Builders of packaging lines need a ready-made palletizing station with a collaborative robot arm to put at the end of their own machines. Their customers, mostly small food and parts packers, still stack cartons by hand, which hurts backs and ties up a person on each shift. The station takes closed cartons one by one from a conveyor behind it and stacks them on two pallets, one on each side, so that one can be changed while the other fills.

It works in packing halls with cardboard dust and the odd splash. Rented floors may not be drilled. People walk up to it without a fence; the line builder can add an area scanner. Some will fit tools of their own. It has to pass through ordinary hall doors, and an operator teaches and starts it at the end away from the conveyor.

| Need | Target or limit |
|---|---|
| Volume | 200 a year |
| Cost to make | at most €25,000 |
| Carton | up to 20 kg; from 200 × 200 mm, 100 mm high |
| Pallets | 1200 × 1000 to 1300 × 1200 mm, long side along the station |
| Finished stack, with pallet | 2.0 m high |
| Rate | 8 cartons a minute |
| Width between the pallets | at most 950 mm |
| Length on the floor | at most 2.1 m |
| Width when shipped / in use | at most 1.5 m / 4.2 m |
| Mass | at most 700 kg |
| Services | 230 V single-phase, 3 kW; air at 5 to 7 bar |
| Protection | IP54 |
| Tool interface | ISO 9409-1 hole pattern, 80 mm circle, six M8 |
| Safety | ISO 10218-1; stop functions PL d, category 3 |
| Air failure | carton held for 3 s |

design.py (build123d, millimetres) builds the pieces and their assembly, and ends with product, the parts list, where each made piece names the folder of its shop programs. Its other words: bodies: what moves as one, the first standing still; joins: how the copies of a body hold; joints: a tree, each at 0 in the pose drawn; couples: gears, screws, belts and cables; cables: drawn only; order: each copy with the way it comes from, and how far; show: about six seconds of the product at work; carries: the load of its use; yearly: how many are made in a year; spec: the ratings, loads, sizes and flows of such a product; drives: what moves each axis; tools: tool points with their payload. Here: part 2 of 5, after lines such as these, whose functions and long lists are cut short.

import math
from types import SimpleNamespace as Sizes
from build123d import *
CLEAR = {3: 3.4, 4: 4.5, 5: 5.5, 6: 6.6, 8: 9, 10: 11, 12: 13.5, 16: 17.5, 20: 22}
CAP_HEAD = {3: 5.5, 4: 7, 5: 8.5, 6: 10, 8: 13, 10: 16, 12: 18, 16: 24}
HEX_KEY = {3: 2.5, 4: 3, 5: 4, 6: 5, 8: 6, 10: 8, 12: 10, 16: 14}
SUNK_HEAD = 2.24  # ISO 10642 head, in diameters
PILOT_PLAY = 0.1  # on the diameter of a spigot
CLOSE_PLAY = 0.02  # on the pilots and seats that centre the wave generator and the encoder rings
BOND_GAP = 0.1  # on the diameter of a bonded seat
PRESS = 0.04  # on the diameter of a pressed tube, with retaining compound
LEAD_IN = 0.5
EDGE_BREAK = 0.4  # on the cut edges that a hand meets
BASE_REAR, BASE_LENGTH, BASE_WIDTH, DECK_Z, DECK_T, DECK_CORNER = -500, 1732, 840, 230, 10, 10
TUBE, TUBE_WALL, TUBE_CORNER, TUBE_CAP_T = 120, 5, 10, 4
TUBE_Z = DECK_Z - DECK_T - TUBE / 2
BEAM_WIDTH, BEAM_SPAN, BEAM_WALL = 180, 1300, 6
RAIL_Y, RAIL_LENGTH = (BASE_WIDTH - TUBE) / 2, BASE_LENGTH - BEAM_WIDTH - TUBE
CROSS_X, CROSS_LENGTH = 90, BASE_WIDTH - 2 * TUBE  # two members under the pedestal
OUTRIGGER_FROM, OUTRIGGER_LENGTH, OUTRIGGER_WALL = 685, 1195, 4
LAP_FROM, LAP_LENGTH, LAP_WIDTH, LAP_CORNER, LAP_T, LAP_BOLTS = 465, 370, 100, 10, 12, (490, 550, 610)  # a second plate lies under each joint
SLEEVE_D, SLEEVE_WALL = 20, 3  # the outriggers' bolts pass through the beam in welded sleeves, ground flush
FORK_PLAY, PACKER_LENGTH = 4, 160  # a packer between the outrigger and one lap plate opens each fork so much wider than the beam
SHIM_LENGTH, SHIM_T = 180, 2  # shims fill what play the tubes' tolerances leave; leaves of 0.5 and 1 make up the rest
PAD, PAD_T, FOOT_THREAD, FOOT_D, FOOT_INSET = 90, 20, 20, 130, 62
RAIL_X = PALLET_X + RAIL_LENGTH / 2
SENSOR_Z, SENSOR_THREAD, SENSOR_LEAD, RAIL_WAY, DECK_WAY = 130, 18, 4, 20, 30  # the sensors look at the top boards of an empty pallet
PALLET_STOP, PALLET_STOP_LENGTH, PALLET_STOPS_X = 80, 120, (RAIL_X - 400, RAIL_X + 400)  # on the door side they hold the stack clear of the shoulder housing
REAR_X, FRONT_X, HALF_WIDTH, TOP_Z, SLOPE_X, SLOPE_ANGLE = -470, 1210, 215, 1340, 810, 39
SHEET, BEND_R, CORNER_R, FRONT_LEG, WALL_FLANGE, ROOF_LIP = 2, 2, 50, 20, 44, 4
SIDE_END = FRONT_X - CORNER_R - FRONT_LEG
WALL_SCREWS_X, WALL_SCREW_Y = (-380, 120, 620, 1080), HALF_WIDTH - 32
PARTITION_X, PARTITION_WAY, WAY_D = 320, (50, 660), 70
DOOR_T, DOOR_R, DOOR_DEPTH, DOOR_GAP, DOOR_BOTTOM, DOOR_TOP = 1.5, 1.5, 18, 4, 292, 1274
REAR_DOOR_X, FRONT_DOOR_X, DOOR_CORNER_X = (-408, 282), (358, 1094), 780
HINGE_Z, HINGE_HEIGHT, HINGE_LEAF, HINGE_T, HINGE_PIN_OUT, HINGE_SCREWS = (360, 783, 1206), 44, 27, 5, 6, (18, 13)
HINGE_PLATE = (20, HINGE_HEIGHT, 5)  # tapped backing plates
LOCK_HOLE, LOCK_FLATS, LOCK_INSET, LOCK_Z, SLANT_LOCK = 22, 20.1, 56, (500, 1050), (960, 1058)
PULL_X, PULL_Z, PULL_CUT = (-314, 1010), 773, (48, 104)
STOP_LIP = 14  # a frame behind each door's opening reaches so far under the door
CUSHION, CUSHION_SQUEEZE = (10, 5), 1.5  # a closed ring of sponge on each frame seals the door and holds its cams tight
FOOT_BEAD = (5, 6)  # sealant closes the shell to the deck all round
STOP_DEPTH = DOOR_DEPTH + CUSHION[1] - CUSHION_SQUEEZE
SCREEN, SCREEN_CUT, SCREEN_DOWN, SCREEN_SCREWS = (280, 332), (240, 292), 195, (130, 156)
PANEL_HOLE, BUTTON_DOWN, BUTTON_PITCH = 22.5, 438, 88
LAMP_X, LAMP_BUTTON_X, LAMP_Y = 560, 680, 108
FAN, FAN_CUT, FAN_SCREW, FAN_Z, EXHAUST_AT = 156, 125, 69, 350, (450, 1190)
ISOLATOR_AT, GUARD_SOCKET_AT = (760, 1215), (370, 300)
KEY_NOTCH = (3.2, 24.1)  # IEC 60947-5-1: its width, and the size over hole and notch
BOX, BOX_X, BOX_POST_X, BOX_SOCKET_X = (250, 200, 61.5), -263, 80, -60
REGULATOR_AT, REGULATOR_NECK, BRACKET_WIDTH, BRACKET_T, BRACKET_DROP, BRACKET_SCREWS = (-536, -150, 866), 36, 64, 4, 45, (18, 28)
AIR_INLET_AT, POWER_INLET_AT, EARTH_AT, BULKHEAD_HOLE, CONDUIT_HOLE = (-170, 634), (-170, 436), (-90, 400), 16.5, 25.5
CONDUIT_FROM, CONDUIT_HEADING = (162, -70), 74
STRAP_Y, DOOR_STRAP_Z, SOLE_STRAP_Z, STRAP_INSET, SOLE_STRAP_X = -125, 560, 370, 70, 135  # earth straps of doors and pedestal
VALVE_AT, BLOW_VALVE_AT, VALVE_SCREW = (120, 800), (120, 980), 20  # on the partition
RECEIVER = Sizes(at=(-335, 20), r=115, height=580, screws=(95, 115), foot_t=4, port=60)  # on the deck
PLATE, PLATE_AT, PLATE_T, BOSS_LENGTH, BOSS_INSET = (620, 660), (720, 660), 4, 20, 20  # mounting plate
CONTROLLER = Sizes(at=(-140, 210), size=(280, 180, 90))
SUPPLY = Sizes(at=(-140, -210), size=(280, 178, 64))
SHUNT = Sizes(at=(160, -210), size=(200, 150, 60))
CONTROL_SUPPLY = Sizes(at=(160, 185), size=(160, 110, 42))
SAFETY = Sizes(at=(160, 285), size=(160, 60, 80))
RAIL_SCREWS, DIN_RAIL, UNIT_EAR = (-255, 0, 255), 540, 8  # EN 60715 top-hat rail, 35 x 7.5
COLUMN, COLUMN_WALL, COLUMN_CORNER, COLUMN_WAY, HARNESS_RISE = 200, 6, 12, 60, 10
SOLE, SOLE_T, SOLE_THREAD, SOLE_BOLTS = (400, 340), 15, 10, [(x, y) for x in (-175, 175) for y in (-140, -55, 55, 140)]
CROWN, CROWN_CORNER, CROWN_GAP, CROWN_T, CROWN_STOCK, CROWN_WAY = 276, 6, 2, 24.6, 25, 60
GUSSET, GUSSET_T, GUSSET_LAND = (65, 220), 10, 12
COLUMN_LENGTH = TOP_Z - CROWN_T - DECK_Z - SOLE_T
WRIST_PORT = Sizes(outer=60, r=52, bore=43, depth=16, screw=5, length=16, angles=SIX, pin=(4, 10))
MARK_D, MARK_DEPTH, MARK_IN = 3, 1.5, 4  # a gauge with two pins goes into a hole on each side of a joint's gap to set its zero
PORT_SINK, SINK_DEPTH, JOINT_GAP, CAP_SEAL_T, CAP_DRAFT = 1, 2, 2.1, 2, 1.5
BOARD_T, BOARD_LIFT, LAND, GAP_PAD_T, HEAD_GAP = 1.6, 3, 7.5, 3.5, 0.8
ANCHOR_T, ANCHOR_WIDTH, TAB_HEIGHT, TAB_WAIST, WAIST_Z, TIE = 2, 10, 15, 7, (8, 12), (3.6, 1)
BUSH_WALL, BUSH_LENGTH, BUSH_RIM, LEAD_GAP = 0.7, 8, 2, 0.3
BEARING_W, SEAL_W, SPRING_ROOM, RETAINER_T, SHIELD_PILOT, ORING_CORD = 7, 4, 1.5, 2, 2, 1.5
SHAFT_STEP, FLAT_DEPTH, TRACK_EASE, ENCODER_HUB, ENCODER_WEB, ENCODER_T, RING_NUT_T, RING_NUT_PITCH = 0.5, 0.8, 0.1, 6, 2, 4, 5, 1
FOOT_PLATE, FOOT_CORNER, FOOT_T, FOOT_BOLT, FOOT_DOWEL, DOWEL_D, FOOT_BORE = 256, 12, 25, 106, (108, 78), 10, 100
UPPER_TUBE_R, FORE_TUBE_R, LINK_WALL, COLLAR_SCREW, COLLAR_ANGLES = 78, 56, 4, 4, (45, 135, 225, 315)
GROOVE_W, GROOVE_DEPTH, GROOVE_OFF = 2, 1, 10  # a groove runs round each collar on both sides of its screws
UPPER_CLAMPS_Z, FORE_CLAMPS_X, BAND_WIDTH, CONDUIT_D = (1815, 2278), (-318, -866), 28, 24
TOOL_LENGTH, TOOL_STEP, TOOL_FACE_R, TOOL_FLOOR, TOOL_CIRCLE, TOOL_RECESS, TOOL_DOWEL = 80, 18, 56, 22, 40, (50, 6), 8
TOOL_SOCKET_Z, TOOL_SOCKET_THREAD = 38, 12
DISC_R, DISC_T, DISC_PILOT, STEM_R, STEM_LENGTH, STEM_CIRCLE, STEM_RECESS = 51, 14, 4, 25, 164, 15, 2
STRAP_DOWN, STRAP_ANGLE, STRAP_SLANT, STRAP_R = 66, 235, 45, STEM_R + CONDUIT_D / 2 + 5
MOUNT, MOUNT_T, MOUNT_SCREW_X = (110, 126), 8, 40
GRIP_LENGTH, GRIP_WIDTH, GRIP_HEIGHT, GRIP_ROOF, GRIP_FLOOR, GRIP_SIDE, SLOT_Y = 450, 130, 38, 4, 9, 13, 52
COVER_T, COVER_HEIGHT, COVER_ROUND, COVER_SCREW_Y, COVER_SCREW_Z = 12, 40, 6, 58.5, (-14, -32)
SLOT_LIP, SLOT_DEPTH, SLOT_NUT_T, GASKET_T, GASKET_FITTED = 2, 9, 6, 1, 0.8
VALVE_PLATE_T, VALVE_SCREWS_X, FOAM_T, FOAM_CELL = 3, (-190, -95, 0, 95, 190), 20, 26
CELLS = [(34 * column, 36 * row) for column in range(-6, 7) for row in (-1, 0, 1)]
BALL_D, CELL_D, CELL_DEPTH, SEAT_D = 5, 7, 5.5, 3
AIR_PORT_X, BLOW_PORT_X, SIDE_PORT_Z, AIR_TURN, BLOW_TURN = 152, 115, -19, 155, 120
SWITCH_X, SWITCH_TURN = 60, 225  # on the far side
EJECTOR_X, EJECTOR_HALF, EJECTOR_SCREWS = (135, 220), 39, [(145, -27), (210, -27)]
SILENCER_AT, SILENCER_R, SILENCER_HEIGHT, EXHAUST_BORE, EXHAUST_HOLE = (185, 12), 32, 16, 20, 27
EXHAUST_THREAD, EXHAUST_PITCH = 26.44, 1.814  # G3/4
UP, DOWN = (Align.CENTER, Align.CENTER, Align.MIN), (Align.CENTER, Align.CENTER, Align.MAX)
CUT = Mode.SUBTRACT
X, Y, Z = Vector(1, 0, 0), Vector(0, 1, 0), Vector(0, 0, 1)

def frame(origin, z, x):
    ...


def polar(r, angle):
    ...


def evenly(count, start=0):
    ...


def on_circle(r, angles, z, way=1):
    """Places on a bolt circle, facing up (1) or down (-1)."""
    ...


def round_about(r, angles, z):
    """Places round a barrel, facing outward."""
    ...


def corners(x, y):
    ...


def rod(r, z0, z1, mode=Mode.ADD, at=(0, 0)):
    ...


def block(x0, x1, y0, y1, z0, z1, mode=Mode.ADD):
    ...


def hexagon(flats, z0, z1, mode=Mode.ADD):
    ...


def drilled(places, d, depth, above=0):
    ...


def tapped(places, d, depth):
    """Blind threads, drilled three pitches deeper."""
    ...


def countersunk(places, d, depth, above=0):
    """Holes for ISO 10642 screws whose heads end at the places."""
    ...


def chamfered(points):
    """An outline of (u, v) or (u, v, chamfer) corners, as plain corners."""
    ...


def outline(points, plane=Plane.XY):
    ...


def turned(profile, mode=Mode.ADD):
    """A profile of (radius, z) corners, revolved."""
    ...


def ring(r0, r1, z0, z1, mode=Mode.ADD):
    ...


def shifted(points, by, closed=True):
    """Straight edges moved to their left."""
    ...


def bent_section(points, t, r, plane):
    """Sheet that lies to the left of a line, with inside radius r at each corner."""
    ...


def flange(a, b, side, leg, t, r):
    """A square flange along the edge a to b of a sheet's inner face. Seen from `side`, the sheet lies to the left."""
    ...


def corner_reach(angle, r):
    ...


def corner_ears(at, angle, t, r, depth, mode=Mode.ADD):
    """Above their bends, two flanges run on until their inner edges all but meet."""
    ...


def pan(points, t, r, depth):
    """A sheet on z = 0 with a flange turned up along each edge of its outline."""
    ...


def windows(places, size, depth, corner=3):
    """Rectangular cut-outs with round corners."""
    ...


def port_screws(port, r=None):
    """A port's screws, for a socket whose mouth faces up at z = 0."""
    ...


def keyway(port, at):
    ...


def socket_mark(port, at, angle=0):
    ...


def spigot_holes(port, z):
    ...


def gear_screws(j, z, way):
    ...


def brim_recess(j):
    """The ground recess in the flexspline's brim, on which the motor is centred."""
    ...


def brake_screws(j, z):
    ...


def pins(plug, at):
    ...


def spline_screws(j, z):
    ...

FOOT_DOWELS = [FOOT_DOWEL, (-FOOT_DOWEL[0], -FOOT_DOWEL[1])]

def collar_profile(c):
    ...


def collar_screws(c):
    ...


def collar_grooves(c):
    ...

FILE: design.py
def make_collar(c):
    with BuildPart() as part:
        turned(collar_profile(c))
        for z in collar_grooves(c):
            turned([(c.r - GROOVE_DEPTH, z), (c.r, z), (c.r, z + GROOVE_W), (c.r - GROOVE_DEPTH, z + GROOVE_W)], CUT)
            chamfer(part.edges(Select.LAST).filter_by(GeomType.CIRCLE).group_by(SortBy.RADIUS)[-1], EDGE_BREAK)
        spigot_holes(c.port, 0)
        countersunk(collar_screws(c), COLLAR_SCREW, c.r - c.tube_r, above=SINK_DEPTH + 1)
    return part.part


def tube_threads(first, second, length):
    return [at for z in (first.screw_z - first.seat, length - second.screw_z + second.seat) for at in round_about(first.tube_r, COLLAR_ANGLES, z)]


def make_link_tube(first, second, length):
    with BuildPart() as part:
        with BuildSketch():
            Circle(first.tube_r)
            Circle(first.tube_r - LINK_WALL, mode=CUT)
        extrude(amount=length)
        drilled(tube_threads(first, second, length), COLLAR_SCREW, LINK_WALL + 0.5)
    return part.part


# ================================================================ tool

TOOL_ANGLES, STEM_ANGLES = evenly(6), evenly(4, 45)
TOOL_DOWEL_AT = polar(TOOL_CIRCLE, 30)
TOOL_SOCKET = round_about(WRIST_PORT.outer, [90], -TOOL_SOCKET_Z)[0]
TOOL_MARK = socket_mark(WRIST_PORT, Location(), 180)


def tool_flange_profile():
    p, face = WRIST_PORT, -TOOL_LENGTH
    recess, floor = TOOL_RECESS[0] / 2, face + TOOL_FLOOR
    return [(0, face + TOOL_RECESS[1]), (recess, face + TOOL_RECESS[1]), (recess, face, LEAD_IN), (TOOL_FACE_R, face, 1), (TOOL_FACE_R, face + TOOL_STEP),
            (p.outer, face + TOOL_STEP, 1.5), (p.outer, 0, 0.3), (p.r, 0, LEAD_IN), (p.r, floor), (0, floor)]


def make_tool_flange():
    p = WRIST_PORT
    with BuildPart() as part:
        turned(tool_flange_profile())
        keyway(p, Location())
        countersunk(port_screws(p), p.screw, p.outer - p.r + 1, above=SINK_DEPTH + 1)
        drilled(TOOL_MARK, MARK_D, MARK_DEPTH)
        tapped(on_circle(TOOL_CIRCLE, TOOL_ANGLES, -TOOL_LENGTH, -1), 8, 14)
        drilled([frame((*TOOL_DOWEL_AT, -TOOL_LENGTH), -Z, X)], TOOL_DOWEL, 10)
        drilled([TOOL_SOCKET], TOOL_SOCKET_THREAD, p.outer - p.r + 1)
    return part.part


def stem_disc_profile():
    pilot, recess = (TOOL_RECESS[0] - PILOT_PLAY) / 2, STEM_R + PILOT_PLAY / 2
    return [(0, STEM_RECESS - DISC_T), (recess, STEM_RECESS - DISC_T), (recess, -DISC_T, LEAD_IN), (DISC_R, -DISC_T, 1), (DISC_R, 0, LEAD_IN),
            (pilot, 0), (pilot, DISC_PILOT, LEAD_IN), (0, DISC_PILOT)]


def make_stem_disc():
    with BuildPart() as part:
        turned(stem_disc_profile())
        drilled(on_circle(TOOL_CIRCLE, TOOL_ANGLES, 0), CLEAR[8], DISC_T)
        drilled([Pos(*TOOL_DOWEL_AT, 0)], TOOL_DOWEL + 0.05, DISC_T)
        countersunk(on_circle(STEM_CIRCLE, STEM_ANGLES, DISC_PILOT), 6, DISC_T + DISC_PILOT)
    return part.part


def stem_profile():
    return [(0, -STEM_LENGTH), (STEM_R, -STEM_LENGTH, LEAD_IN), (STEM_R, 0, LEAD_IN), (0, 0)]


def stem_threads():
    return on_circle(STEM_CIRCLE, STEM_ANGLES, 0), on_circle(STEM_CIRCLE, STEM_ANGLES, -STEM_LENGTH, -1)


def make_stem():
    with BuildPart() as part:
        turned(stem_profile())
        for end in stem_threads():
            tapped(end, 6, 16)
    return part.part


def make_gripper_mount():
    with BuildPart() as part:
        with BuildSketch():
            RectangleRounded(*MOUNT, 8)
        extrude(amount=MOUNT_T)
        drilled([Pos(x, y, MOUNT_T) for x, y in corners(MOUNT_SCREW_X, SLOT_Y)], CLEAR[6], MOUNT_T)
        countersunk(on_circle(STEM_CIRCLE, STEM_ANGLES, 0, -1), 6, MOUNT_T)
    return part.part


def gripper_section():
    """The extrusion's outline with its two T slots, and its vacuum chamber, as (y, z)."""
    w, h, y = GRIP_WIDTH / 2, GRIP_HEIGHT, SLOT_Y
    half = [(w, -h), (w, -29.5), (w - 1, -28.5), (w, -27.5), (w, 0, 1.5), (y + 3.25, 0), (y + 3.25, -SLOT_LIP), (y + 5.5, -SLOT_LIP), (y + 5.5, -SLOT_DEPTH),
            (y - 5.5, -SLOT_DEPTH), (y - 5.5, -SLOT_LIP), (y - 3.25, -SLOT_LIP), (y - 3.25, 0)]
    room = [(w - GRIP_SIDE, GRIP_FLOOR - h, 1), (w - GRIP_SIDE, -11.5, 1), (y - 9.5, -11.5, 1), (y - 9.5, -GRIP_ROOF, 1)]
    return [side + [(-p[0], *p[1:]) for p in side[::-1]] for side in (half, room)]


def cover_screws(x, way):
    return [frame((x, side * COVER_SCREW_Y, z), way * X, Z) for side in (-1, 1) for z in COVER_SCREW_Z]


def valve_plate_screws(z):
    return [frame((x, side * COVER_SCREW_Y, z), -Z, X) for x in VALVE_SCREWS_X for side in (-1, 1)]


def side_port(x, side=-1):
    return frame((x, side * GRIP_WIDTH / 2, SIDE_PORT_Z), side * Y, X)


AIR_PORT, BLOW_PORT, SWITCH_PORT = side_port(AIR_PORT_X), side_port(BLOW_PORT_X), side_port(SWITCH_X, 1)
EJECTOR_HOLES, EXHAUST_PORT = [Pos(*p) for p in EJECTOR_SCREWS], Pos(*SILENCER_AT)


def make_gripper_body():
    skin, chamber = gripper_section()
    cells = [frame((x, y, -GRIP_HEIGHT), -Z, X) for x, y in CELLS]
    with BuildPart() as part:
        extrude(outline(skin, Plane.YZ), GRIP_LENGTH / 2, both=True)
        extrude(outline(chamber, Plane.YZ), GRIP_LENGTH / 2, both=True, mode=CUT)
        drilled(cells, CELL_D, CELL_DEPTH)  # a ball lifts into each cone when its cell is uncovered
        with Locations(*[at * Pos(0, 0, -CELL_DEPTH) for at in cells]):
            Cone(SEAT_D / 2, CELL_D / 2, (CELL_D - SEAT_D) / 2 / math.tan(math.radians(59)), align=DOWN, mode=CUT)
        drilled(cells, SEAT_D, GRIP_FLOOR)
        tapped(valve_plate_screws(-GRIP_HEIGHT), 4, 8)
        for way in (-1, 1):
            tapped(cover_screws(way * GRIP_LENGTH / 2, way), 4, 10)
        drilled([AIR_PORT], 10.5, GRIP_SIDE)
        drilled([BLOW_PORT, SWITCH_PORT], 8, GRIP_SIDE)
        drilled(EJECTOR_HOLES, CLEAR[4], GRIP_ROOF)
        drilled([EXHAUST_PORT], EXHAUST_HOLE, GRIP_ROOF)
    return part.part


def make_gripper_end():
    with BuildPart() as part:
        block(0, COVER_T, -GRIP_WIDTH / 2, GRIP_WIDTH / 2, -COVER_HEIGHT, 0)
        fillet(part.edges().filter_by(Axis.Z).group_by(Axis.X)[-1], COVER_ROUND)
        drilled(cover_screws(COVER_T, 1), CLEAR[4], COVER_T)
        drilled(cover_screws(COVER_T, 1), 8, 5)
    return part.part


def make_gripper_gasket():
    with BuildPart() as part:
        with BuildSketch(Plane.YZ):
            with Locations((0, -GRIP_HEIGHT / 2)):
                RectangleRounded(GRIP_WIDTH, GRIP_HEIGHT, 1.5)
                RectangleRounded(GRIP_WIDTH - 46, GRIP_HEIGHT - 2 * GRIP_FLOOR, 3, mode=CUT)
        extrude(amount=GASKET_T)
        drilled(cover_screws(GASKET_T, 1), CLEAR[4], GASKET_T)
    return part.part


def make_valve_gasket():
    with BuildPart() as part:
        with BuildSketch():
            RectangleRounded(GRIP_LENGTH, GRIP_WIDTH, 1)
            with Locations(*CELLS):
                Circle(CELL_D / 2 + 0.5, mode=CUT)
        extrude(amount=GASKET_T)
        drilled(valve_plate_screws(0), CLEAR[4], GASKET_T)
    return part.part


def make_valve_plate():
    with BuildPart() as part:
        with BuildSketch():
            RectangleRounded(GRIP_LENGTH, GRIP_WIDTH, 1)
            with Locations(*CELLS):  # air passes both sides of the resting ball
                SlotOverall(CELL_D + 1, SEAT_D, mode=CUT)
        extrude(amount=VALVE_PLATE_T)
        countersunk(valve_plate_screws(0), 4, VALVE_PLATE_T)
    return part.part


def make_foam_pad():
    with BuildPart() as part:
        with BuildSketch():
            RectangleRounded(GRIP_LENGTH + 2 * COVER_T, GRIP_WIDTH, COVER_ROUND)
            with Locations(*CELLS):
                Circle(FOAM_CELL / 2, mode=CUT)
        extrude(amount=-FOAM_T)
    return part.part


# ================================================================ base and pedestal


def box_tube(width, height, wall, corner, length):
    """Hollow section along x, about its middle."""
    with BuildSketch(Plane.YZ) as section:
        RectangleRounded(width, height, corner)
        RectangleRounded(width - 2 * wall, height - 2 * wall, corner - wall, mode=CUT)
    extrude(section.sketch, length / 2, both=True)


def plate(width, height, corner, t):
    with BuildSketch() as blank:
        RectangleRounded(width, height, corner)
    extrude(blank.sketch, t)


def under_tube(x):
    return frame((x, 0, -TUBE / 2), -Z, X)


FRONT_BEAM_LENGTH, REAR_BEAM_LENGTH = BASE_WIDTH - 2 * TUBE_CAP_T, BEAM_SPAN - 2 * TUBE_CAP_T
FOOT_Y = BASE_WIDTH / 2 - FOOT_INSET
OUTRIGGER_FOOT = OUTRIGGER_LENGTH / 2 - FOOT_INSET
LAP_OFFSET = BEAM_WIDTH / 2 - TUBE / 2
SENSOR_HOLE, LEAD_HOLE = (frame((0, side * TUBE / 2, SENSOR_Z - TUBE_Z), side * Y, X) for side in (1, -1))


def make_side_rail():
    with BuildPart() as part:
        box_tube(TUBE, TUBE, TUBE_WALL, TUBE_CORNER, RAIL_LENGTH)
        drilled([SENSOR_HOLE], SENSOR_THREAD, TUBE_WALL)
        drilled([LEAD_HOLE], RAIL_WAY, TUBE_WALL)
    return part.part


def make_pallet_stop():
    with BuildPart() as part:
        box_tube(PALLET_STOP, PALLET_STOP, TUBE_WALL, TUBE_CORNER, PALLET_STOP_LENGTH)
        for end in (0, -1):  # both ends stay open
            chamfer(part.edges().group_by(Axis.X)[end], EDGE_BREAK)
    return part.part


def make_cross_member():
    with BuildPart() as part:
        box_tube(TUBE, TUBE, TUBE_WALL, TUBE_CORNER, CROSS_LENGTH)
    return part.part


def make_front_beam():
    with BuildPart() as part:
        box_tube(TUBE, TUBE, TUBE_WALL, TUBE_CORNER, FRONT_BEAM_LENGTH)
        drilled([under_tube(x) for x in (-FOOT_Y, FOOT_Y)], CLEAR[FOOT_THREAD], TUBE_WALL)
    return part.part


def beam_bolts():
    return [Pos(side * x, -LAP_OFFSET, TUBE / 2) for side in (-1, 1) for x in LAP_BOLTS]


def make_rear_beam():
    with BuildPart() as part:
        box_tube(BEAM_WIDTH, TUBE, BEAM_WALL, TUBE_CORNER, REAR_BEAM_LENGTH)
        drilled([under_tube(x) for x in (-FOOT_Y, FOOT_Y)], CLEAR[FOOT_THREAD], BEAM_WALL)
        drilled(beam_bolts(), SLEEVE_D + 0.1, TUBE)
    return part.part


def make_beam_sleeve():
    with BuildPart() as part:
        with BuildSketch():
            Circle(SLEEVE_D / 2)
            Circle(SLEEVE_D / 2 - SLEEVE_WALL, mode=CUT)
        extrude(amount=-TUBE)
    return part.part


def make_outrigger():
    with BuildPart() as part:
        box_tube(TUBE, TUBE, OUTRIGGER_WALL, TUBE_CORNER, OUTRIGGER_LENGTH)
        chamfer(part.edges().group_by(Axis.X)[0], EDGE_BREAK)  # this end stays open in the fork
        drilled([under_tube(OUTRIGGER_FOOT)], CLEAR[FOOT_THREAD], OUTRIGGER_WALL)
    return part.part


def make_tube_cap(width):
    with BuildPart() as part:
        plate(width - 4, TUBE - 4, TUBE_CORNER - 2, TUBE_CAP_T)
    return part.part


def make_lap_plate(dressed=True):
    with BuildPart() as part:
        plate(LAP_LENGTH, LAP_WIDTH, LAP_CORNER, LAP_T)
        if dressed:  # on the outer face; the inner one lies on tube, packer and shims
            chamfer(part.edges().group_by(Axis.Z)[-1], EDGE_BREAK)
        drilled([Pos(x - LAP_FROM - LAP_LENGTH / 2, 0, LAP_T) for x in LAP_BOLTS], CLEAR[12], LAP_T)
    return part.part


def make_lap_packer():
    with BuildPart() as part:
        plate(PACKER_LENGTH, LAP_WIDTH, 5, FORK_PLAY)
    return part.part


def make_lap_shim():
    with BuildPart() as part:
        plate(SHIM_LENGTH, LAP_WIDTH, 5, SHIM_T)
        drilled([Pos(x - LAP_FROM - SHIM_LENGTH / 2, 0, SHIM_T) for x in LAP_BOLTS], CLEAR[12], SHIM_T)
    return part.part


def make_foot_pad():
    with BuildPart() as part:
        plate(PAD, PAD, 10, PAD_T)
        drilled([Pos(0, 0, PAD_T)], FOOT_THREAD, PAD_T)
    return part.part


DECK_X = BASE_REAR + BASE_LENGTH / 2
WALL_SCREWS = [(x, side * WALL_SCREW_Y) for side in (-1, 1) for x in WALL_SCREWS_X]
RECEIVER_SCREWS = [(RECEIVER.at[0] + x, RECEIVER.at[1] + y) for x, y in corners(*RECEIVER.screws)]


def on_deck(points):
    return [Pos(x - DECK_X, y, DECK_T) for x, y in points]


def make_deck(dressed=True):
    with BuildPart() as part:
        plate(BASE_LENGTH, BASE_WIDTH, DECK_CORNER, DECK_T)
        if dressed:
            chamfer(part.edges().filter_by(Plane.XY), EDGE_BREAK)
        drilled(on_deck(SOLE_BOLTS), SOLE_THREAD, DECK_T)
        drilled(on_deck(WALL_SCREWS + RECEIVER_SCREWS), 6, DECK_T)
        drilled(on_deck([(RAIL_X, 0)]), DECK_WAY, DECK_T)
    return part.part


COLUMN_Z = DECK_Z + SOLE_T + COLUMN_LENGTH / 2
COLUMN_HOLE = frame((PARTITION_WAY[1] - COLUMN_Z, -PARTITION_WAY[0], COLUMN / 2), Z, X)


def make_column():
    with BuildPart() as part:
        box_tube(COLUMN, COLUMN, COLUMN_WALL, COLUMN_CORNER, COLUMN_LENGTH)
        drilled([COLUMN_HOLE], COLUMN_WAY, COLUMN_WALL)
    return part.part


def make_sole_plate():
    with BuildPart() as part:
        plate(*SOLE, 12, SOLE_T)
        drilled([Pos(x, y, SOLE_T) for x, y in SOLE_BOLTS], CLEAR[SOLE_THREAD], SOLE_T)
    return part.part


def make_crown_plate():
    with BuildPart() as part:
        plate(CROWN, CROWN, CROWN_CORNER, CROWN_T)
        drilled([Pos(0, 0, CROWN_T)], CROWN_WAY, CROWN_T)
        drilled([Pos(x, y, CROWN_T) for x, y in corners(FOOT_BOLT, FOOT_BOLT)], 16, CROWN_T)
        drilled([Pos(x, y, CROWN_T) for x, y in FOOT_DOWELS], DOWEL_D, 15)
    return part.part


def make_gusset():
    width, height = GUSSET
    with BuildPart() as part:
        extrude(outline([(0, 0, GUSSET_LAND), (width, 0), (width, GUSSET_LAND), (GUSSET_LAND, height), (0, height)]), GUSSET_T, dir=Z)
    return part.part


# ================================================================ cabinet

SLOPE_COS, SLOPE_SIN = polar(1, SLOPE_ANGLE)
SLOPE = frame((SLOPE_X, 0, TOP_Z), (SLOPE_SIN, 0, SLOPE_COS), (SLOPE_COS, 0, -SLOPE_SIN))
SLOPE_LENGTH = (FRONT_X - SLOPE_X + SHEET * SLOPE_SIN) / SLOPE_COS
DOOR_SHOULDER_Z = DOOR_TOP - (FRONT_DOOR_X[1] - DOOR_CORNER_X) * SLOPE_SIN / SLOPE_COS
REAR_DOOR = [(REAR_DOOR_X[0], DOOR_BOTTOM), (REAR_DOOR_X[1], DOOR_BOTTOM), (REAR_DOOR_X[1], DOOR_TOP), (REAR_DOOR_X[0], DOOR_TOP)]
FRONT_DOOR = [(FRONT_DOOR_X[0], DOOR_BOTTOM), (FRONT_DOOR_X[1], DOOR_BOTTOM), (FRONT_DOOR_X[1], DOOR_SHOULDER_Z), (DOOR_CORNER_X, DOOR_TOP), (FRONT_DOOR_X[0], DOOR_TOP)]


def on_door_side(x, z, along=X):
    return frame((x, -HALF_WIDTH, z), -Y, along)


def on_far_side(x, z):
    return frame((x, HALF_WIDTH, z), Y, -X)


def on_rear(y, z):
    return frame((REAR_X, y, z), -X, -Y)


def on_partition(y, z):
    return frame((PARTITION_X - SHEET / 2, y, z), -X, -Y)


DOORS = {"rear door": Sizes(edge=REAR_DOOR, pin=REAR_DOOR_X[1] + DOOR_GAP / 2, post=X, pull=on_door_side(PULL_X[0], PULL_Z),
                            locks=[on_door_side(REAR_DOOR_X[0] + LOCK_INSET, z, -X) for z in LOCK_Z]),
         "front door": Sizes(edge=FRONT_DOOR, pin=FRONT_DOOR_X[0] - DOOR_GAP / 2, post=-X, pull=on_door_side(PULL_X[1], PULL_Z),
                             locks=[on_door_side(FRONT_DOOR_X[1] - LOCK_INSET, LOCK_Z[0]), on_door_side(*SLANT_LOCK, (SLOPE_SIN, 0, SLOPE_COS))])}
FAN_AT, EXHAUST = frame((FRONT_X, 0, FAN_Z), X, Y), on_far_side(*EXHAUST_AT)
SCREEN_AT = SLOPE * Pos(SCREEN_DOWN, 0)
BUTTONS = [SLOPE * Pos(BUTTON_DOWN, (k - 1.5) * BUTTON_PITCH) for k in range(4)]
LAMPS, LAMP_BUTTONS = ([Pos(x, side * LAMP_Y, TOP_Z) for side in (-1, 1)] for x in (LAMP_X, LAMP_BUTTON_X))
BOX_POSTS = [Pos(BOX_X + side * BOX_POST_X, 0, TOP_Z) for side in (-1, 1)]
BRACKET_HOLES = [on_rear(REGULATOR_AT[1] + side * BRACKET_SCREWS[0], REGULATOR_AT[2] + BRACKET_SCREWS[1]) for side in (-1, 1)]
VALVE_HOLES = [on_partition(y, z + side * VALVE_SCREW) for y, z in (VALVE_AT, BLOW_VALVE_AT) for side in (-1, 1)]
SOLE_EARTH, SOLE_STRAP = frame((SOLE_STRAP_X, STRAP_Y, DECK_Z + SOLE_T), Z, X), frame((PARTITION_X - SHEET / 2, STRAP_Y, SOLE_STRAP_Z), -X, -Z)


def strap_ends(door):
    """The bosses of a door's earth strap, on the partition and on the door."""
    return (frame((PARTITION_X - door.post.X * SHEET / 2, STRAP_Y, DOOR_STRAP_Z), -door.post, -Z),
            frame((door.pin - door.post.X * STRAP_INSET, DOOR_T - HALF_WIDTH, DOOR_STRAP_Z), Y, -Z))


STRAP_BOSSES = [SOLE_STRAP, *(strap_ends(door)[0] for door in DOORS.values())]


def hinges(door):
    return [on_door_side(door.pin, z, door.post) for z in HINGE_Z]


def hinge_screws(at, side, z=0):
    """Two screws in the post's leaf (1) or the door's (-1)."""
    return [at * Pos(side * HINGE_SCREWS[0], way * HINGE_SCREWS[1], z) for way in (-1, 1)]


def under_slope(x):
    return TOP_Z - ((x - SLOPE_X) * SLOPE_SIN + SHEET) / SLOPE_COS


def filter_opening(at):
    windows([at], (FAN_CUT, FAN_CUT), SHEET)
    drilled([at * Pos(x, y) for x, y in corners(FAN_SCREW, FAN_SCREW)], CLEAR[4], SHEET)


def side_wall(side):
    """A side wall with its foot flange turned inward."""
    low, inner = DECK_Z + SHEET + BEND_R, side * (HALF_WIDTH - SHEET)
    knee = SLOPE_X - SHEET * math.tan(math.radians(SLOPE_ANGLE / 2))
    edge = [(REAR_X + SHEET, low), (SIDE_END, low), (SIDE_END, under_slope(SIDE_END)), (knee, TOP_Z - SHEET, 2), (REAR_X + SHEET, TOP_Z - SHEET)]
    extrude(outline(edge, Plane.XZ.offset(-inner)), SHEET, dir=side * Y)
    flange(*[(x, inner, low) for x, _ in edge[:2]][::side], -side * Y, WALL_FLANGE, SHEET, BEND_R)
    drilled([Pos(x, side * WALL_SCREW_Y, DECK_Z + SHEET) for x in WALL_SCREWS_X], 8, SHEET)


def door_opening(door):
    return shifted(door.edge, -DOOR_GAP)


def make_door_wall(dressed=True):
    with BuildPart() as part:
        side_wall(-1)
        for door in DOORS.values():
            extrude(outline(door_opening(door), Plane.XZ.offset(HALF_WIDTH)), SHEET, dir=Y, mode=CUT)
            if dressed:
                chamfer(part.edges(Select.LAST).group_by(Axis.Y)[0], EDGE_BREAK)
            drilled([hole for at in hinges(door) for hole in hinge_screws(at, 1)], CLEAR[5], SHEET)
    return part.part


def make_far_wall():
    with BuildPart() as part:
        side_wall(1)
        filter_opening(EXHAUST)
        drilled([on_far_side(*ISOLATOR_AT)], PANEL_HOLE, SHEET)
        with Locations(on_far_side(*ISOLATOR_AT)):
            block(-KEY_NOTCH[0] / 2, KEY_NOTCH[0] / 2, 0, KEY_NOTCH[1] - PANEL_HOLE / 2, -SHEET, 0, CUT)
        drilled([on_far_side(*GUARD_SOCKET_AT)], BULKHEAD_HOLE, SHEET)
    return part.part


def make_rear_wall(dressed=True):
    with BuildPart() as part:
        block(REAR_X, REAR_X + SHEET, -HALF_WIDTH, HALF_WIDTH, DECK_Z, TOP_Z - SHEET)
        if dressed:
            chamfer(part.edges().filter_by(Axis.Z).group_by(Axis.X)[0], EDGE_BREAK)
        drilled(BRACKET_HOLES, CLEAR[5], SHEET)
        drilled([on_rear(*AIR_INLET_AT)], BULKHEAD_HOLE, SHEET)
        drilled([on_rear(*POWER_INLET_AT)], CONDUIT_HOLE, SHEET)
    return part.part


def make_front_wall():
    with BuildPart() as form:
        block(SIDE_END, FRONT_X, -HALF_WIDTH, HALF_WIDTH, DECK_Z, TOP_Z)
        fillet(form.edges().filter_by(Axis.Z).group_by(Axis.X)[-1], CORNER_R)
        split(bisect_by=Plane(SLOPE).offset(-SHEET), keep=Keep.BOTTOM)
    skin = [f for f in form.faces() if abs(f.normal_at().Z) < 0.1 and f.normal_at().X > -0.1]
    with BuildPart() as part:
        thicken(skin, -SHEET)
        filter_opening(FAN_AT)
    return part.part


def make_top_panel(dressed=True):
    end = (SLOPE * Pos(SLOPE_LENGTH, 0)).position
    run = CORNER_R / SLOPE_COS
    with BuildPart() as part:
        extrude(bent_section([(end.X, end.Z), (SLOPE_X, TOP_Z), (REAR_X - ROOF_LIP, TOP_Z)], SHEET, BEND_R, Plane.XZ), HALF_WIDTH, both=True)
        for side in (-1, 1):  # the corners follow the round front wall
            with BuildSketch(Plane(SLOPE * Pos(SLOPE_LENGTH - run, side * (HALF_WIDTH - CORNER_R)))):
                with Locations((run, side * CORNER_R)):
                    Rectangle(2 * run, 2 * CORNER_R)
                Ellipse(run, CORNER_R, mode=CUT)
            extrude(amount=-SHEET, mode=CUT)
        if dressed:  # all round the upper face, and under the lip
            upper = [face for face in part.faces() if face.normal_at().Z > SLOPE_COS - 0.01]
            rim = [edge for face in upper for edge in face.edges() if sum(edge in other.edges() for other in upper) == 1]
            chamfer([*rim, part.edges().group_by(Axis.X)[0].sort_by(Axis.Z)[0]], EDGE_BREAK)
        windows([Pos(0, 0, TOP_Z)], (CROWN + 2 * CROWN_GAP,) * 2, SHEET, CROWN_CORNER + CROWN_GAP)
        windows([SCREEN_AT], SCREEN_CUT, SHEET)
        drilled([SCREEN_AT * Pos(x, y) for x, y in corners(*SCREEN_SCREWS)], CLEAR[4], SHEET)
        drilled(BUTTONS + LAMPS + LAMP_BUTTONS, PANEL_HOLE, SHEET)
        drilled(BOX_POSTS, CLEAR[5], SHEET)
        drilled([Pos(BOX_X, 0, TOP_Z), Pos(*CONDUIT_FROM, TOP_Z)], CONDUIT_HOLE, SHEET)
    return part.part

def make_partition():
    with BuildPart() as part:
        block(PARTITION_X - SHEET / 2, PARTITION_X + SHEET / 2, SHEET - HALF_WIDTH, HALF_WIDTH - SHEET, DECK_Z + 6, TOP_Z - SHEET)
        drilled([on_partition(*PARTITION_WAY)], WAY_D, SHEET)
        drilled(VALVE_HOLES, CLEAR[4], SHEET)
        drilled([on_partition(*EARTH_AT)], CLEAR[6], SHEET)
    return part.part


DOOR_FRAME = frame((0, -HALF_WIDTH, 0), Y, X)
PANS = {"Door": (DOOR_T, DOOR_R, DOOR_DEPTH), "Stop": (SHEET, BEND_R, STOP_DEPTH), "Box": (DOOR_T, DOOR_R, BOX[2])}  # thickness, bend radius, depth
BOX_EDGE = corners(BOX[0] / 2, BOX[1] / 2)


def door_edge(door):
    return [(x, -z) for x, z in door.edge[::-1]]


def stop_edge(door):
    return shifted(door.edge, -DOOR_GAP - SHEET)


def make_corner_weld(angle, t, r, depth):
    """The bead that shuts a corner of a pan, from the bends to the rim."""
    first, second = ([(Rot(0, 0, side * angle / 2) * Pos(x, -side * y)).position for x, y in ((r, 0), (r + t, 0), (r + t, corner_reach(angle, r)))] for side in (-1, 1))
    with BuildPart() as part:
        with Locations(frame((0, 0, r + t), Y, -X)):  # a ball's shell joins the two bends
            Sphere(r + t)
            Sphere(r, mode=CUT)
        extrude(outline([(0, 0), *[polar(2 * (r + t), side * angle / 2) for side in (-1, 1)]]), r + t, dir=Z, mode=Mode.INTERSECT)
        root = (r / math.cos(math.radians(angle / 2)), 0)
        extrude(outline([root, *[(p.X, p.Y) for p in first + second[::-1]]], Plane.XY.offset(r + t)), depth - r - t, dir=Z)
        corner_ears(Location(), angle, t, r, depth, CUT)
    return part.part


def make_door(door):
    def own(places):
        return [DOOR_FRAME.inverse() * at for at in places]

    with BuildPart() as part:
        pan(door_edge(door), *PANS["Door"])
        drilled(own([hole for at in hinges(door) for hole in hinge_screws(at, -1)]), CLEAR[5], DOOR_T)
        with BuildSketch(*[Plane(at) for at in own(door.locks)]) as cut_outs:  # the flats take the key's torque
            Circle(PANEL_HOLE / 2)
            Rectangle(LOCK_FLATS, PANEL_HOLE, mode=Mode.INTERSECT)
        extrude(cut_outs.sketch, -DOOR_T, mode=CUT)
        windows(own([door.pull]), PULL_CUT, DOOR_T, 1)
    return part.part


STOP_FRAME = frame((0, STOP_DEPTH + SHEET - HALF_WIDTH, 0), -Y, X)


def make_door_stop(door):
    """A shallow pan with a window, welded to the wall by the edges of its flanges and shut at its corners."""
    with BuildPart() as part:
        pan(stop_edge(door), *PANS["Stop"])
        extrude(outline([(*p, 3) for p in shifted(door.edge, STOP_LIP)]), SHEET, dir=Z, mode=CUT)
    return part.part


def make_door_cushion(door):
    outer, seat = BEND_R - DOOR_GAP, Plane.XY.offset(SHEET)
    with BuildPart() as part:
        extrude(outline(shifted(door.edge, outer), seat), CUSHION[1], dir=Z)
        extrude(outline(shifted(door.edge, outer + CUSHION[0]), seat), CUSHION[1], dir=Z, mode=CUT)
    return part.part


def make_crown_seal():
    with BuildPart() as part:
        plate(CROWN + 2 * CROWN_GAP, CROWN + 2 * CROWN_GAP, CROWN_CORNER + CROWN_GAP, SHEET)
        windows([Pos(0, 0, SHEET)], (CROWN, CROWN), SHEET, CROWN_CORNER)
    return part.part


def make_foot_seal():
    def footprint(out):
        with BuildSketch() as shell:
            with Locations((REAR_X - out, 0)):
                Rectangle(FRONT_X - REAR_X + 2 * out, 2 * (HALF_WIDTH + out), align=(Align.MIN, Align.CENTER))
            fillet(shell.vertices().group_by(Axis.X)[-1], CORNER_R + out)
        return shell.sketch

    width, height = FOOT_BEAD
    with BuildPart() as part:
        extrude(footprint(width), height)
        chamfer(part.edges().group_by(Axis.Z)[-1], width - 1)
        extrude(footprint(0), height, mode=CUT)
    return part.part


def make_hinge_plate():
    with BuildPart() as part:
        plate(*HINGE_PLATE[:2], 2, HINGE_PLATE[2])
        drilled([Pos(0, way * HINGE_SCREWS[1], HINGE_PLATE[2]) for way in (-1, 1)], 5, HINGE_PLATE[2])
    return part.part


BOX_FRAME = frame((BOX_X, 0, TOP_Z + BOX[2]), -Z, X)
BOX_SOCKET = frame((BOX_SOCKET_X, BOX[1] / 2, BOX[2] / 2 + 2), Y, X)


def make_service_box():
    with BuildPart() as part:
        pan(BOX_EDGE, *PANS["Box"])
        drilled([Pos(side * BOX_POST_X, 0, DOOR_T) for side in (-1, 1)], CLEAR[5], DOOR_T)
        drilled([BOX_SOCKET], PANEL_HOLE, DOOR_T)
    return part.part


def make_regulator_bracket():
    wall = REAR_X - REGULATOR_AT[0]
    with BuildPart() as part:
        extrude(bent_section([(-30, -BRACKET_T), (wall, -BRACKET_T), (wall, BRACKET_DROP)], BRACKET_T, BRACKET_T, Plane.XZ), BRACKET_WIDTH / 2, both=True)
        drilled([Pos(0, 0, 0)], REGULATOR_NECK + 0.5, BRACKET_T)
        drilled([Pos(REGULATOR_AT).inverse() * at * Pos(0, 0, BRACKET_T) for at in BRACKET_HOLES], CLEAR[5], BRACKET_T)
    return part.part


PLATE_FRAME = frame((PLATE_AT[0], HALF_WIDTH - SHEET - BOSS_LENGTH - PLATE_T, PLATE_AT[1]), -Y, X)
PLATE_BOSSES = corners(PLATE[0] / 2 - BOSS_INSET, PLATE[1] / 2 - BOSS_INSET)


def unit_ears(unit):
    return corners(unit.size[0] / 2 + UNIT_EAR, unit.size[1] / 2 - 2 * UNIT_EAR)


def plate_threads():
    return [(u.at[0] + x, u.at[1] + y) for u in (CONTROLLER, SUPPLY, SHUNT, CONTROL_SUPPLY, SAFETY) for x, y in unit_ears(u)] + [(x, 0) for x in RAIL_SCREWS]


def make_mounting_plate():
    with BuildPart() as part:
        with BuildSketch():
            RectangleRounded(*PLATE, 8)
        extrude(amount=-PLATE_T)
        drilled([Pos(x, y) for x, y in PLATE_BOSSES], 8, PLATE_T)
        drilled([Pos(x, y) for x, y in plate_threads()], 4, PLATE_T)
    return part.part


# ================================================================ bought: fasteners


def make_cap_screw(d, length):
    with BuildPart() as part:
        turned([(0, -length), (d / 2, -length, 0.4), (d / 2, 0), (CAP_HEAD[d] / 2, 0), (CAP_HEAD[d] / 2, d, d / 10), (0, d)])
        hexagon(HEX_KEY[d], 0.45 * d, d, CUT)
    return part.part


def make_sunk_screw(d, length):
    head = SUNK_HEAD * d / 2
    with BuildPart() as part:
        turned([(0, -length), (d / 2, -length, 0.4), (d / 2, d / 2 - head), (head, 0), (0, 0)])
        hexagon(0.62 * d, -0.44 * d, 0, CUT)
    return part.part


def make_button_screw(d, length):
    head = {3: 2.85, 4: 3.8, 5: 4.75, 6: 5.25}[d]
    with BuildPart() as part:
        turned([(0, -length), (d / 2, -length, 0.4), (d / 2, 0), (head, 0), (head, 0.08 * d), (0.8 * head, 0.33 * d), (0.42 * d, 0.55 * d), (0, 0.55 * d)])
        hexagon(0.62 * d, 0.2 * d, 0.55 * d, CUT)
    return part.part


def make_flange_screw(d, length):
    with BuildPart() as part:
        add(make_button_screw(d, length))
        rod(1.13 * d, 0, 0.19 * d)
    return part.part


def make_set_screw(d, length):
    with BuildPart() as part:
        turned([(0, -length), (d / 2, -length, 0.4), (d / 2, 0), (0, 0)])
        hexagon(d / 2, -0.75 * d, 0, CUT)
    return part.part


def make_nut(d, flats, height, insert=0):
    with BuildPart() as part:
        hexagon(flats, 0, height)
        if insert:
            turned([(0, height), (0.47 * flats, height), (0.4 * flats, height + insert), (0, height + insert)])
        rod(d / 2, 0, height + insert, CUT)
    return part.part


def make_dowel(d, length):
    with BuildPart() as part:
        turned([(0, 0), (d / 2, 0, 0.8), (d / 2, length, 0.8), (0, length)])
    return part.part


def post_depth(d, length):
    return min(3 * d, length - 2)


def make_post(d, flats, length, stud=0):
    """A hexagon spacer, tapped at the top; at the bottom a stud, or tapped too."""
    with BuildPart() as part:
        hexagon(flats, 0, length)
        rod(d / 2, length - post_depth(d, length), length, CUT)
        if stud:
            rod(d / 2, -stud, 0)
        else:
            rod(d / 2, 0, 3 * d, CUT)
    return part.part


def make_ring(r0, r1, z0, z1):
    with BuildPart() as part:
        ring(r0, r1, z0, z1)
    return part.part


def make_turned(*profile):
    with BuildPart() as part:
        turned(list(profile))
    return part.part


# ================================================================ bought: inside the joints


def shaft_bore(j, z0, z1):
    """A bore that takes an end of the rotor shaft, with its flat."""
    with BuildSketch(Plane.XY.offset(z0)) as bore:
        Circle(j.end_r + CLOSE_PLAY / 2)
        with Locations((j.end_r - FLAT_DEPTH + CLOSE_PLAY, 0)):
            Rectangle(5, 2 * j.shaft_r, align=(Align.MIN, Align.CENTER), mode=CUT)
    extrude(bore.sketch, z1 - z0, mode=CUT)


def roller_race(j):
    """The middle of the crossed rollers' V groove."""
    return (j.outer_circle + j.inner_circle) / 2, (j.ring_z + j.brim_z) / 2


def make_outer_ring(j):
    r, z = roller_race(j)
    v, outer = j.ring_t / 7, j.gear_r - PILOT_PLAY / 2
    with BuildPart() as part:
        turned([(r + 0.05, j.ring_z + 1), (outer, j.ring_z + 1, LEAD_IN), (outer, j.brim_z), (r + 0.05, j.brim_z), (r + 0.05, z + v), (r + 0.05 + v, z), (r + 0.05, z - v)])
        drilled(gear_screws(j, j.brim_z, 1), CLEAR[j.gear_screw], j.ring_t)
    return part.part


def make_inner_ring(j):
    r, z = roller_race(j)
    v = j.ring_t / 7
    with BuildPart() as part:
        turned([(j.cup_r + 1, j.ring_z), (r, j.ring_z), (r, z - v), (r + v, z), (r, z + v), (r, j.brim_z - 1), (j.cup_r + 1, j.brim_z - 1)])
        drilled(spline_screws(j, j.ring_z), j.gear_screw, j.ring_t - 1)
    return part.part


def make_ball_race(bore, race, outside, width, outer):
    """The outer ring with its groove, or the inner ring with the row of balls."""
    with BuildPart() as part:
        ring(*((race + 0.25, outside) if outer else (bore, race)), 0, width)
        with Locations((0, 0, width / 2)):
            Torus(race + 0.1, width / 4 + 0.03 * outer, mode=CUT if outer else Mode.ADD)
    return part.part


def make_wave_spring(j):
    """Four waves, a little higher than their room."""
    r, t, over = j.bearing_r - 1.6, 0.4, 0.1
    low, high = -over, SPRING_ROOM + over - t
    wave = [(k * r / 2 + side * 2, low if k % 2 else high) for k in range(-2, 3) for side in (-1, 1)]
    with BuildPart() as part:
        ring(r - 1.3, r + 1.3, -1, SPRING_ROOM + 1)
        extrude(outline(wave + [(x, z + t) for x, z in wave[::-1]], Plane.XZ), 2 * r, both=True, mode=Mode.INTERSECT)
    return part.part


def make_lip_seal(j):
    z0, z1, outer = j.nose_z, j.nose_z + SEAL_W, j.seal_r + 0.02
    return make_turned((j.shaft_r + 0.8, z0), (outer, z0, 0.3), (outer, z1, 0.3), (j.shaft_r + 0.8, z1), (j.shaft_r - 0.4, (z0 + z1) / 2))


def oring_r(j):
    return j.outer_circle - j.gear_screw - 2


def make_flexspline(j):
    outer, bore, groove = j.gear_r - PILOT_PLAY / 2, j.cup_r - 0.8, oring_r(j)
    with BuildPart() as part:
        turned([(bore, j.spline_z + 1), (j.cup_r, j.spline_z + 1), (j.cup_r, j.brim_z + 0.2), (roller_race(j)[0], j.brim_z + 0.2), (roller_race(j)[0], j.brim_z),
                (outer, j.brim_z), (outer, j.casing_z, LEAD_IN), (groove + 1.1, j.casing_z), (groove + 1.1, j.casing_z - 1.2), (groove - 1.1, j.casing_z - 1.2),
                (groove - 1.1, j.casing_z), (brim_recess(j), j.casing_z), (brim_recess(j), j.brim_z + 1), (bore, j.brim_z + 1)])
        drilled(gear_screws(j, j.casing_z, 1), CLEAR[j.gear_screw], j.brim_t)
    return part.part


def make_circular_spline(j):
    with BuildPart() as part:
        turned([(j.cup_r + 0.1, j.spline_z), (j.spline_r, j.spline_z, LEAD_IN), (j.spline_r, j.ring_z), (j.cup_r + 0.1, j.ring_z)])
        drilled(spline_screws(j, j.spline_z), CLEAR[j.gear_screw], j.spline_t)
    return part.part


def make_wave_generator(j):
    with BuildPart() as part:
        turned([(0, j.spline_z + 1), (j.cup_r - 0.9, j.spline_z + 1, LEAD_IN), (j.cup_r - 0.9, j.ring_z), (j.shaft_r + 5, j.ring_z), (j.shaft_r + 5, j.hub_z), (0, j.hub_z)])
        shaft_bore(j, j.spline_z + 1, j.hub_z)
    return part.part


def make_oring(j):
    with BuildPart() as part:
        with Locations((0, 0, j.casing_z - 0.6)):
            Torus(oring_r(j), ORING_CORD / 2)
    return part.part


def make_stator(j):
    """A laminated core between its two winding heads; the front of the core stands on the casing's shoulder."""
    r, bore, z0, z1 = j.stator_r - BOND_GAP / 2, j.rotor_r + 0.5, j.stator_z, j.stator_z + j.stator_t
    with BuildPart() as part:
        turned([(bore + 5, z0 - 3, 1), (r - 3, z0 - 3, 1), (r - 3, z0), (r, z0, LEAD_IN), (r, z1 - 6), (r - 1.5, z1 - 6), (r - 1.5, z1, 1),
                (bore + 2, z1, 1), (bore + 2, z1 - 6), (bore, z1 - 6), (bore, z0 + 4), (bore + 5, z0 + 4)])
    return part.part


def make_brake_body(j):
    z, mid = j.brake_z, j.brake_z + 0.7 * j.brake_t
    slot = j.brake_r - 2 * j.brake_screw[0] - 1
    with BuildPart() as part:
        turned([(j.shaft_r + 1, z), (j.brake_r, z, LEAD_IN), (j.brake_r, z + j.brake_t, LEAD_IN), (j.shaft_r + 4, z + j.brake_t), (j.shaft_r + 4, mid + 1.1),
                (slot, mid + 1.1), (slot, mid - 1.1), (j.shaft_r + 4, mid - 1.1), (j.shaft_r + 4, z + j.brake_t / 2 - 1), (j.shaft_r + 1, z + j.brake_t / 2 - 1)])
        drilled(brake_screws(j, z + j.brake_t), CLEAR[j.brake_screw[0]], j.brake_t)
    return part.part


def make_brake_disc(j):
    z0, mid = j.brake_z + j.brake_t / 2, j.brake_z + 0.7 * j.brake_t
    with BuildPart() as part:
        rod(j.shaft_r + 3, z0, j.encoder_z)
        rod(j.brake_r - 2 * j.brake_screw[0] - 2, mid - 1, mid + 1)
        shaft_bore(j, z0, j.encoder_z)
    return part.part


def encoder_screw(j):
    """The head of the set screw, whose tip bears on the shaft's flat."""
    return round_about(j.end_r - FLAT_DEPTH + 6, [0], j.encoder_z + ENCODER_HUB / 2)[0]


def make_motor_encoder(j):
    (*_, inner, outer), hub, web = j.board.carrier.tracks, j.end_r + 5, j.tail_z + ENCODER_WEB
    with BuildPart() as part:
        turned([(0, j.encoder_z), (hub, j.encoder_z), (hub, j.tail_z), (outer, j.tail_z), (outer, j.track_z), (inner, j.track_z), (inner, web),
                (j.shaft_bore, web), (j.shaft_bore, j.tail_z), (0, j.tail_z)])
        shaft_bore(j, j.encoder_z, j.tail_z)
        drilled([encoder_screw(j)], 3, 6)
    return part.part


def steady_race(j):
    return j.steady_r + 0.4 * (j.board.carrier.bore - j.steady_r)


def make_output_encoder(j):
    """Its collar bears on the inner ring of the tube's bearing."""
    foot, outer, collar = j.track_z - ENCODER_T, j.board.carrier.tracks[1], steady_race(j) - 0.1
    return make_turned((j.steady_r, foot), (outer, foot), (outer, j.track_z), (collar, j.track_z), (collar, j.plate_z), (j.steady_r, j.plate_z))


def make_ring_nut(j):
    collar, outer = steady_race(j) - 0.1, j.steady_r + 3.5
    with BuildPart() as part:
        turned([(j.steady_r, 0), (collar, 0), (collar, 0.5), (outer, 0.5), (outer, RING_NUT_T, 0.3), (j.steady_r, RING_NUT_T)])
        with PolarLocations(outer, 4):  # slots for a hook spanner
            Box(3, 3, RING_NUT_T, align=UP, mode=CUT)
    return part.part


def make_reading_head(c):
    with BuildPart() as part:
        block(c.tracks[0] - 0.5, c.tracks[-1] + 0.5, -6, 6, HEAD_GAP - 1 - c.t - BOARD_LIFT, 0)
    return part.part


def make_plug(size):
    """A header with its keyed plug pushed home, as one piece; only the header is soldered"""
    x, y, z = size[0] / 2, size[1] / 2, size[2]
    with BuildPart() as part:
        extrude(outline([(-x, -y), (x, -y, 1.5), (x, y, 1.5), (-x, y)]), 0.6 * z, dir=Z)
        block(0.5 - x, x - 1.5, 0.4 - y, y - 0.4, 0.6 * z, z)
    return part.part


def make_power_plug(plug):
    """A header with the round plugs of both cores pushed home, as one piece; only the header is soldered"""
    with BuildPart() as part:
        plate(*plug.size[:2], 1.5, 0.4 * plug.size[2])
        for pin in pins(plug, (0, 0)):
            rod(plug.single / 2, 0, plug.size[2], at=pin)
    return part.part


def make_cable_bush(j):
    r, bore = j.tube_bore + PRESS / 2, j.tube_bore - BUSH_WALL
    with BuildPart() as part:
        turned([(bore, -BUSH_LENGTH), (r, -BUSH_LENGTH, 0.3), (r, 0), (r + 1.3, 0), (r + 1.3, BUSH_RIM), (bore, BUSH_RIM)])
        fillet(part.edges().group_by(Axis.Z)[-1].sort_by(SortBy.RADIUS)[0], 1.5)
    return part.part


def make_cable_tie(*leads):
    """Drawn tight round the waist of a tab, whose face is x = 0, and round leads of (x, y, diameter)."""
    (width, t), half = TIE, TAB_WAIST / 2
    front, low, high = max(x + d / 2 for x, _, d in leads), min(y - d / 2 for _, y, d in leads), max(y + d / 2 for _, y, d in leads)
    low, high, near = min(low, -half), max(high, half), min(x for x, _, _ in leads) - 1
    loop = [(-ANCHOR_T, -half), (0, -half), (near, low), (front, low, 0.9), (front, high, 0.9), (near, high), (0, half), (-ANCHOR_T, half)]
    with BuildPart() as part:
        extrude(outline(shifted(chamfered(loop), -t)), width / 2, both=True)
        block(-ANCHOR_T - 4, -ANCHOR_T, -2.5, 2.5, -2.5, 2.5)
        extrude(outline(loop), width, both=True, mode=CUT)
    return part.part


# ================================================================ bought: conduit, gripper, cabinet


def make_band_clamp(r, reach):
    with BuildPart() as part:
        ring(r, r + 1, -BAND_WIDTH / 2, BAND_WIDTH / 2)
        block(r + 0.5, r + 12, -16, 16, -BAND_WIDTH / 2 + 3, BAND_WIDTH / 2 - 3)
        block(r + 12, reach - CONDUIT_D / 2 - 6, -5, 5, -6, 6)
        with Locations(frame((r + 7, -16, 0), -Y, X)):
            Cylinder(5, 7, align=UP)
    return part.part


def make_conduit_holder():
    r = CONDUIT_D / 2
    with BuildPart() as part:
        with BuildSketch():
            RectangleRounded(2 * r + 12, 2 * r + 10, 10)
            Circle(r + 0.5, mode=CUT)
        extrude(amount=12, both=True)
    return part.part


STRAP_LOOP = Pos(STRAP_R, 0) * Rot(STRAP_SLANT, 0, 0)


def make_strap():
    with BuildPart() as part:
        ring(STEM_R, STEM_R + 2.5, -14, 14)
        with Locations(STRAP_LOOP):
            Cylinder(STRAP_R - STEM_R - 0.5, 28)
            Cylinder(CONDUIT_D / 2 + 0.5, 60, mode=CUT)
    return part.part


def make_slot_nut():
    with BuildPart() as part:
        block(-8, 8, -5.2, 5.2, -SLOT_LIP - SLOT_NUT_T, -SLOT_LIP)
        rod(3, -SLOT_DEPTH, 0, CUT)
    return part.part


def make_ejector():
    (x, y), gallery, low = SILENCER_AT, GRIP_SIDE + 12 - GRIP_WIDTH / 2, SIDE_PORT_Z + 1
    with BuildPart() as part:
        block(*EJECTOR_X, GRIP_SIDE - GRIP_WIDTH / 2, EJECTOR_HALF, -26, -12.5)
        block(*EJECTOR_X, -EJECTOR_HALF, EJECTOR_HALF, -12.5, -GRIP_ROOF)
        drilled([AIR_PORT], 10, GRIP_SIDE + 12)
        drilled(EJECTOR_HOLES, 4, 14)
        drilled([EXHAUST_PORT], EXHAUST_THREAD, 24.5)
        with Locations(frame((AIR_PORT_X, gallery, SIDE_PORT_Z), X, Y)):  # the drive air's way to both nozzles
            Cylinder(3, x + 10 - AIR_PORT_X, align=UP, mode=CUT)
        with Locations(*[frame((x + side * 7, gallery, low), Y, X) for side in (-1, 1)]):  # nozzles and diffusers, which end in the exhaust
            rod(1.5, 0, 10, CUT)
            rod(6, 10, y - gallery, CUT)
        with Locations(*[frame((EJECTOR_X[0], gallery + along, low), X, Y) for along in (22, 34)]):  # two suction ports, open to the chamber
            Cylinder(4, x + 7 - EJECTOR_X[0], align=UP, mode=CUT)
    return part.part


def make_silencer():
    """The air spreads between two lined discs, and leaves by open windows all round."""
    neck, bore, r, top = EXHAUST_THREAD / 2, EXHAUST_BORE / 2, SILENCER_R, SILENCER_HEIGHT
    with BuildPart() as part:
        turned([(bore, -12), (neck, -12, LEAD_IN), (neck, 0), (r, 0), (r, top, 1.5), (0, top), (0, top - 4), (r - 2, top - 4), (r - 2, 3), (bore, 3)])
        with Locations(*round_about(r, evenly(8), top / 2 - 0.5)):
            Box(8, 18, 10, mode=CUT)
    return part.part


def make_elbow_fitting(thread, length, r, rise, reach, bore=0):
    """An elbow on a male thread; its outlet points along +x."""
    with BuildPart() as part:
        rod(thread / 2, -length, 0)
        hexagon(2 * r + 2, 0, 4)
        turned([(0, 4), (r, 4), (r, rise + r, r / 3), (0, rise + r)])
        with Locations(frame((0, 0, rise), X, Y)):
            Cylinder(r - 1, reach, align=UP)
            if bore:
                Cylinder(bore / 2, reach, align=UP, mode=CUT)
        if bore:
            rod(bore / 2 + 0.2, -length, rise + bore / 2 + 0.5, CUT)
    return part.part


def make_levelling_foot():
    with BuildPart() as part:
        turned([(0, 0), (FOOT_D / 2, 0, 2), (FOOT_D / 2, 12, 3), (22, 22), (15, 30), (0, 30)])
        hexagon(27, 30, 44)
        rod(FOOT_THREAD / 2, 44, 130)
    return part.part


def make_hinge_leaf(side):
    """The post's leaf (1) with the outer knuckles and the pin, or the door's (-1) with the middle knuckle."""
    h, knuckle = HINGE_HEIGHT / 2, HINGE_PIN_OUT - 0.5
    with BuildPart() as part:
        block(*sorted((side * (knuckle + 1.5), side * HINGE_LEAF)), -h, h, 0, HINGE_T)
        for y0, y1 in [(-h, -11), (11, h)] if side > 0 else [(-10.9, 10.9)]:
            block(*sorted((side * 2.5, side * (knuckle + 1.5))), y0, y1, 0, HINGE_T)
            with Locations(frame((0, y0, HINGE_PIN_OUT), Y, X)):
                Cylinder(knuckle, y1 - y0, align=UP)
        with Locations(frame((0, 0, HINGE_PIN_OUT), Y, X)):
            Cylinder(2.5 if side > 0 else 2.55, 22, mode=Mode.ADD if side > 0 else CUT)
        countersunk(hinge_screws(Location(), side, HINGE_T), 5, HINGE_T)
    return part.part


CAM_Z, CAM_T = -STOP_DEPTH - SHEET - 0.05, 4


def make_lock_housing():
    with BuildPart() as part:
        turned([(6.05, CAM_Z + 0.1), (LOCK_HOLE / 2, CAM_Z + 0.1), (LOCK_HOLE / 2, 0), (16, 0), (16, 6, 3), (9.05, 6), (9.05, -5.05), (6.05, -5.05)])
        for side in (-1, 1):
            block(-LOCK_HOLE / 2, LOCK_HOLE / 2, *sorted((side * (LOCK_FLATS - 0.2) / 2, side * LOCK_HOLE)), CAM_Z, 0, CUT)
    return part.part


def make_lock_barrel():
    with BuildPart() as part:
        turned([(0, CAM_Z), (6, CAM_Z), (6, -5), (9, -5), (9, 2), (0, 2)])
        block(-3.5, 3.5, -3.5, 3.5, CAM_Z - CAM_T + 0.2, CAM_Z)
        block(-7, 7, -1.5, 1.5, 2, 6)
        rod(2.5, CAM_Z - CAM_T, CAM_Z + 8, CUT)
    return part.part


def make_lock_cam():
    with BuildPart() as part:
        extrude(outline([(-10, -9, 4), (LOCK_INSET, -9, 4), (LOCK_INSET, 9, 4), (-10, 9, 4)], Plane.XY.offset(CAM_Z)), CAM_T, dir=-Z)
        block(-3.55, 3.55, -3.55, 3.55, CAM_Z - CAM_T, CAM_Z, CUT)
        for side in (-1, 1):  # ramps draw the door into its cushion
            extrude(outline([(side * 2, CAM_Z), (side * 9, CAM_Z), (side * 9, CAM_Z - 2)], Plane.YZ.offset(20)), LOCK_INSET, dir=X, mode=CUT)
    return part.part
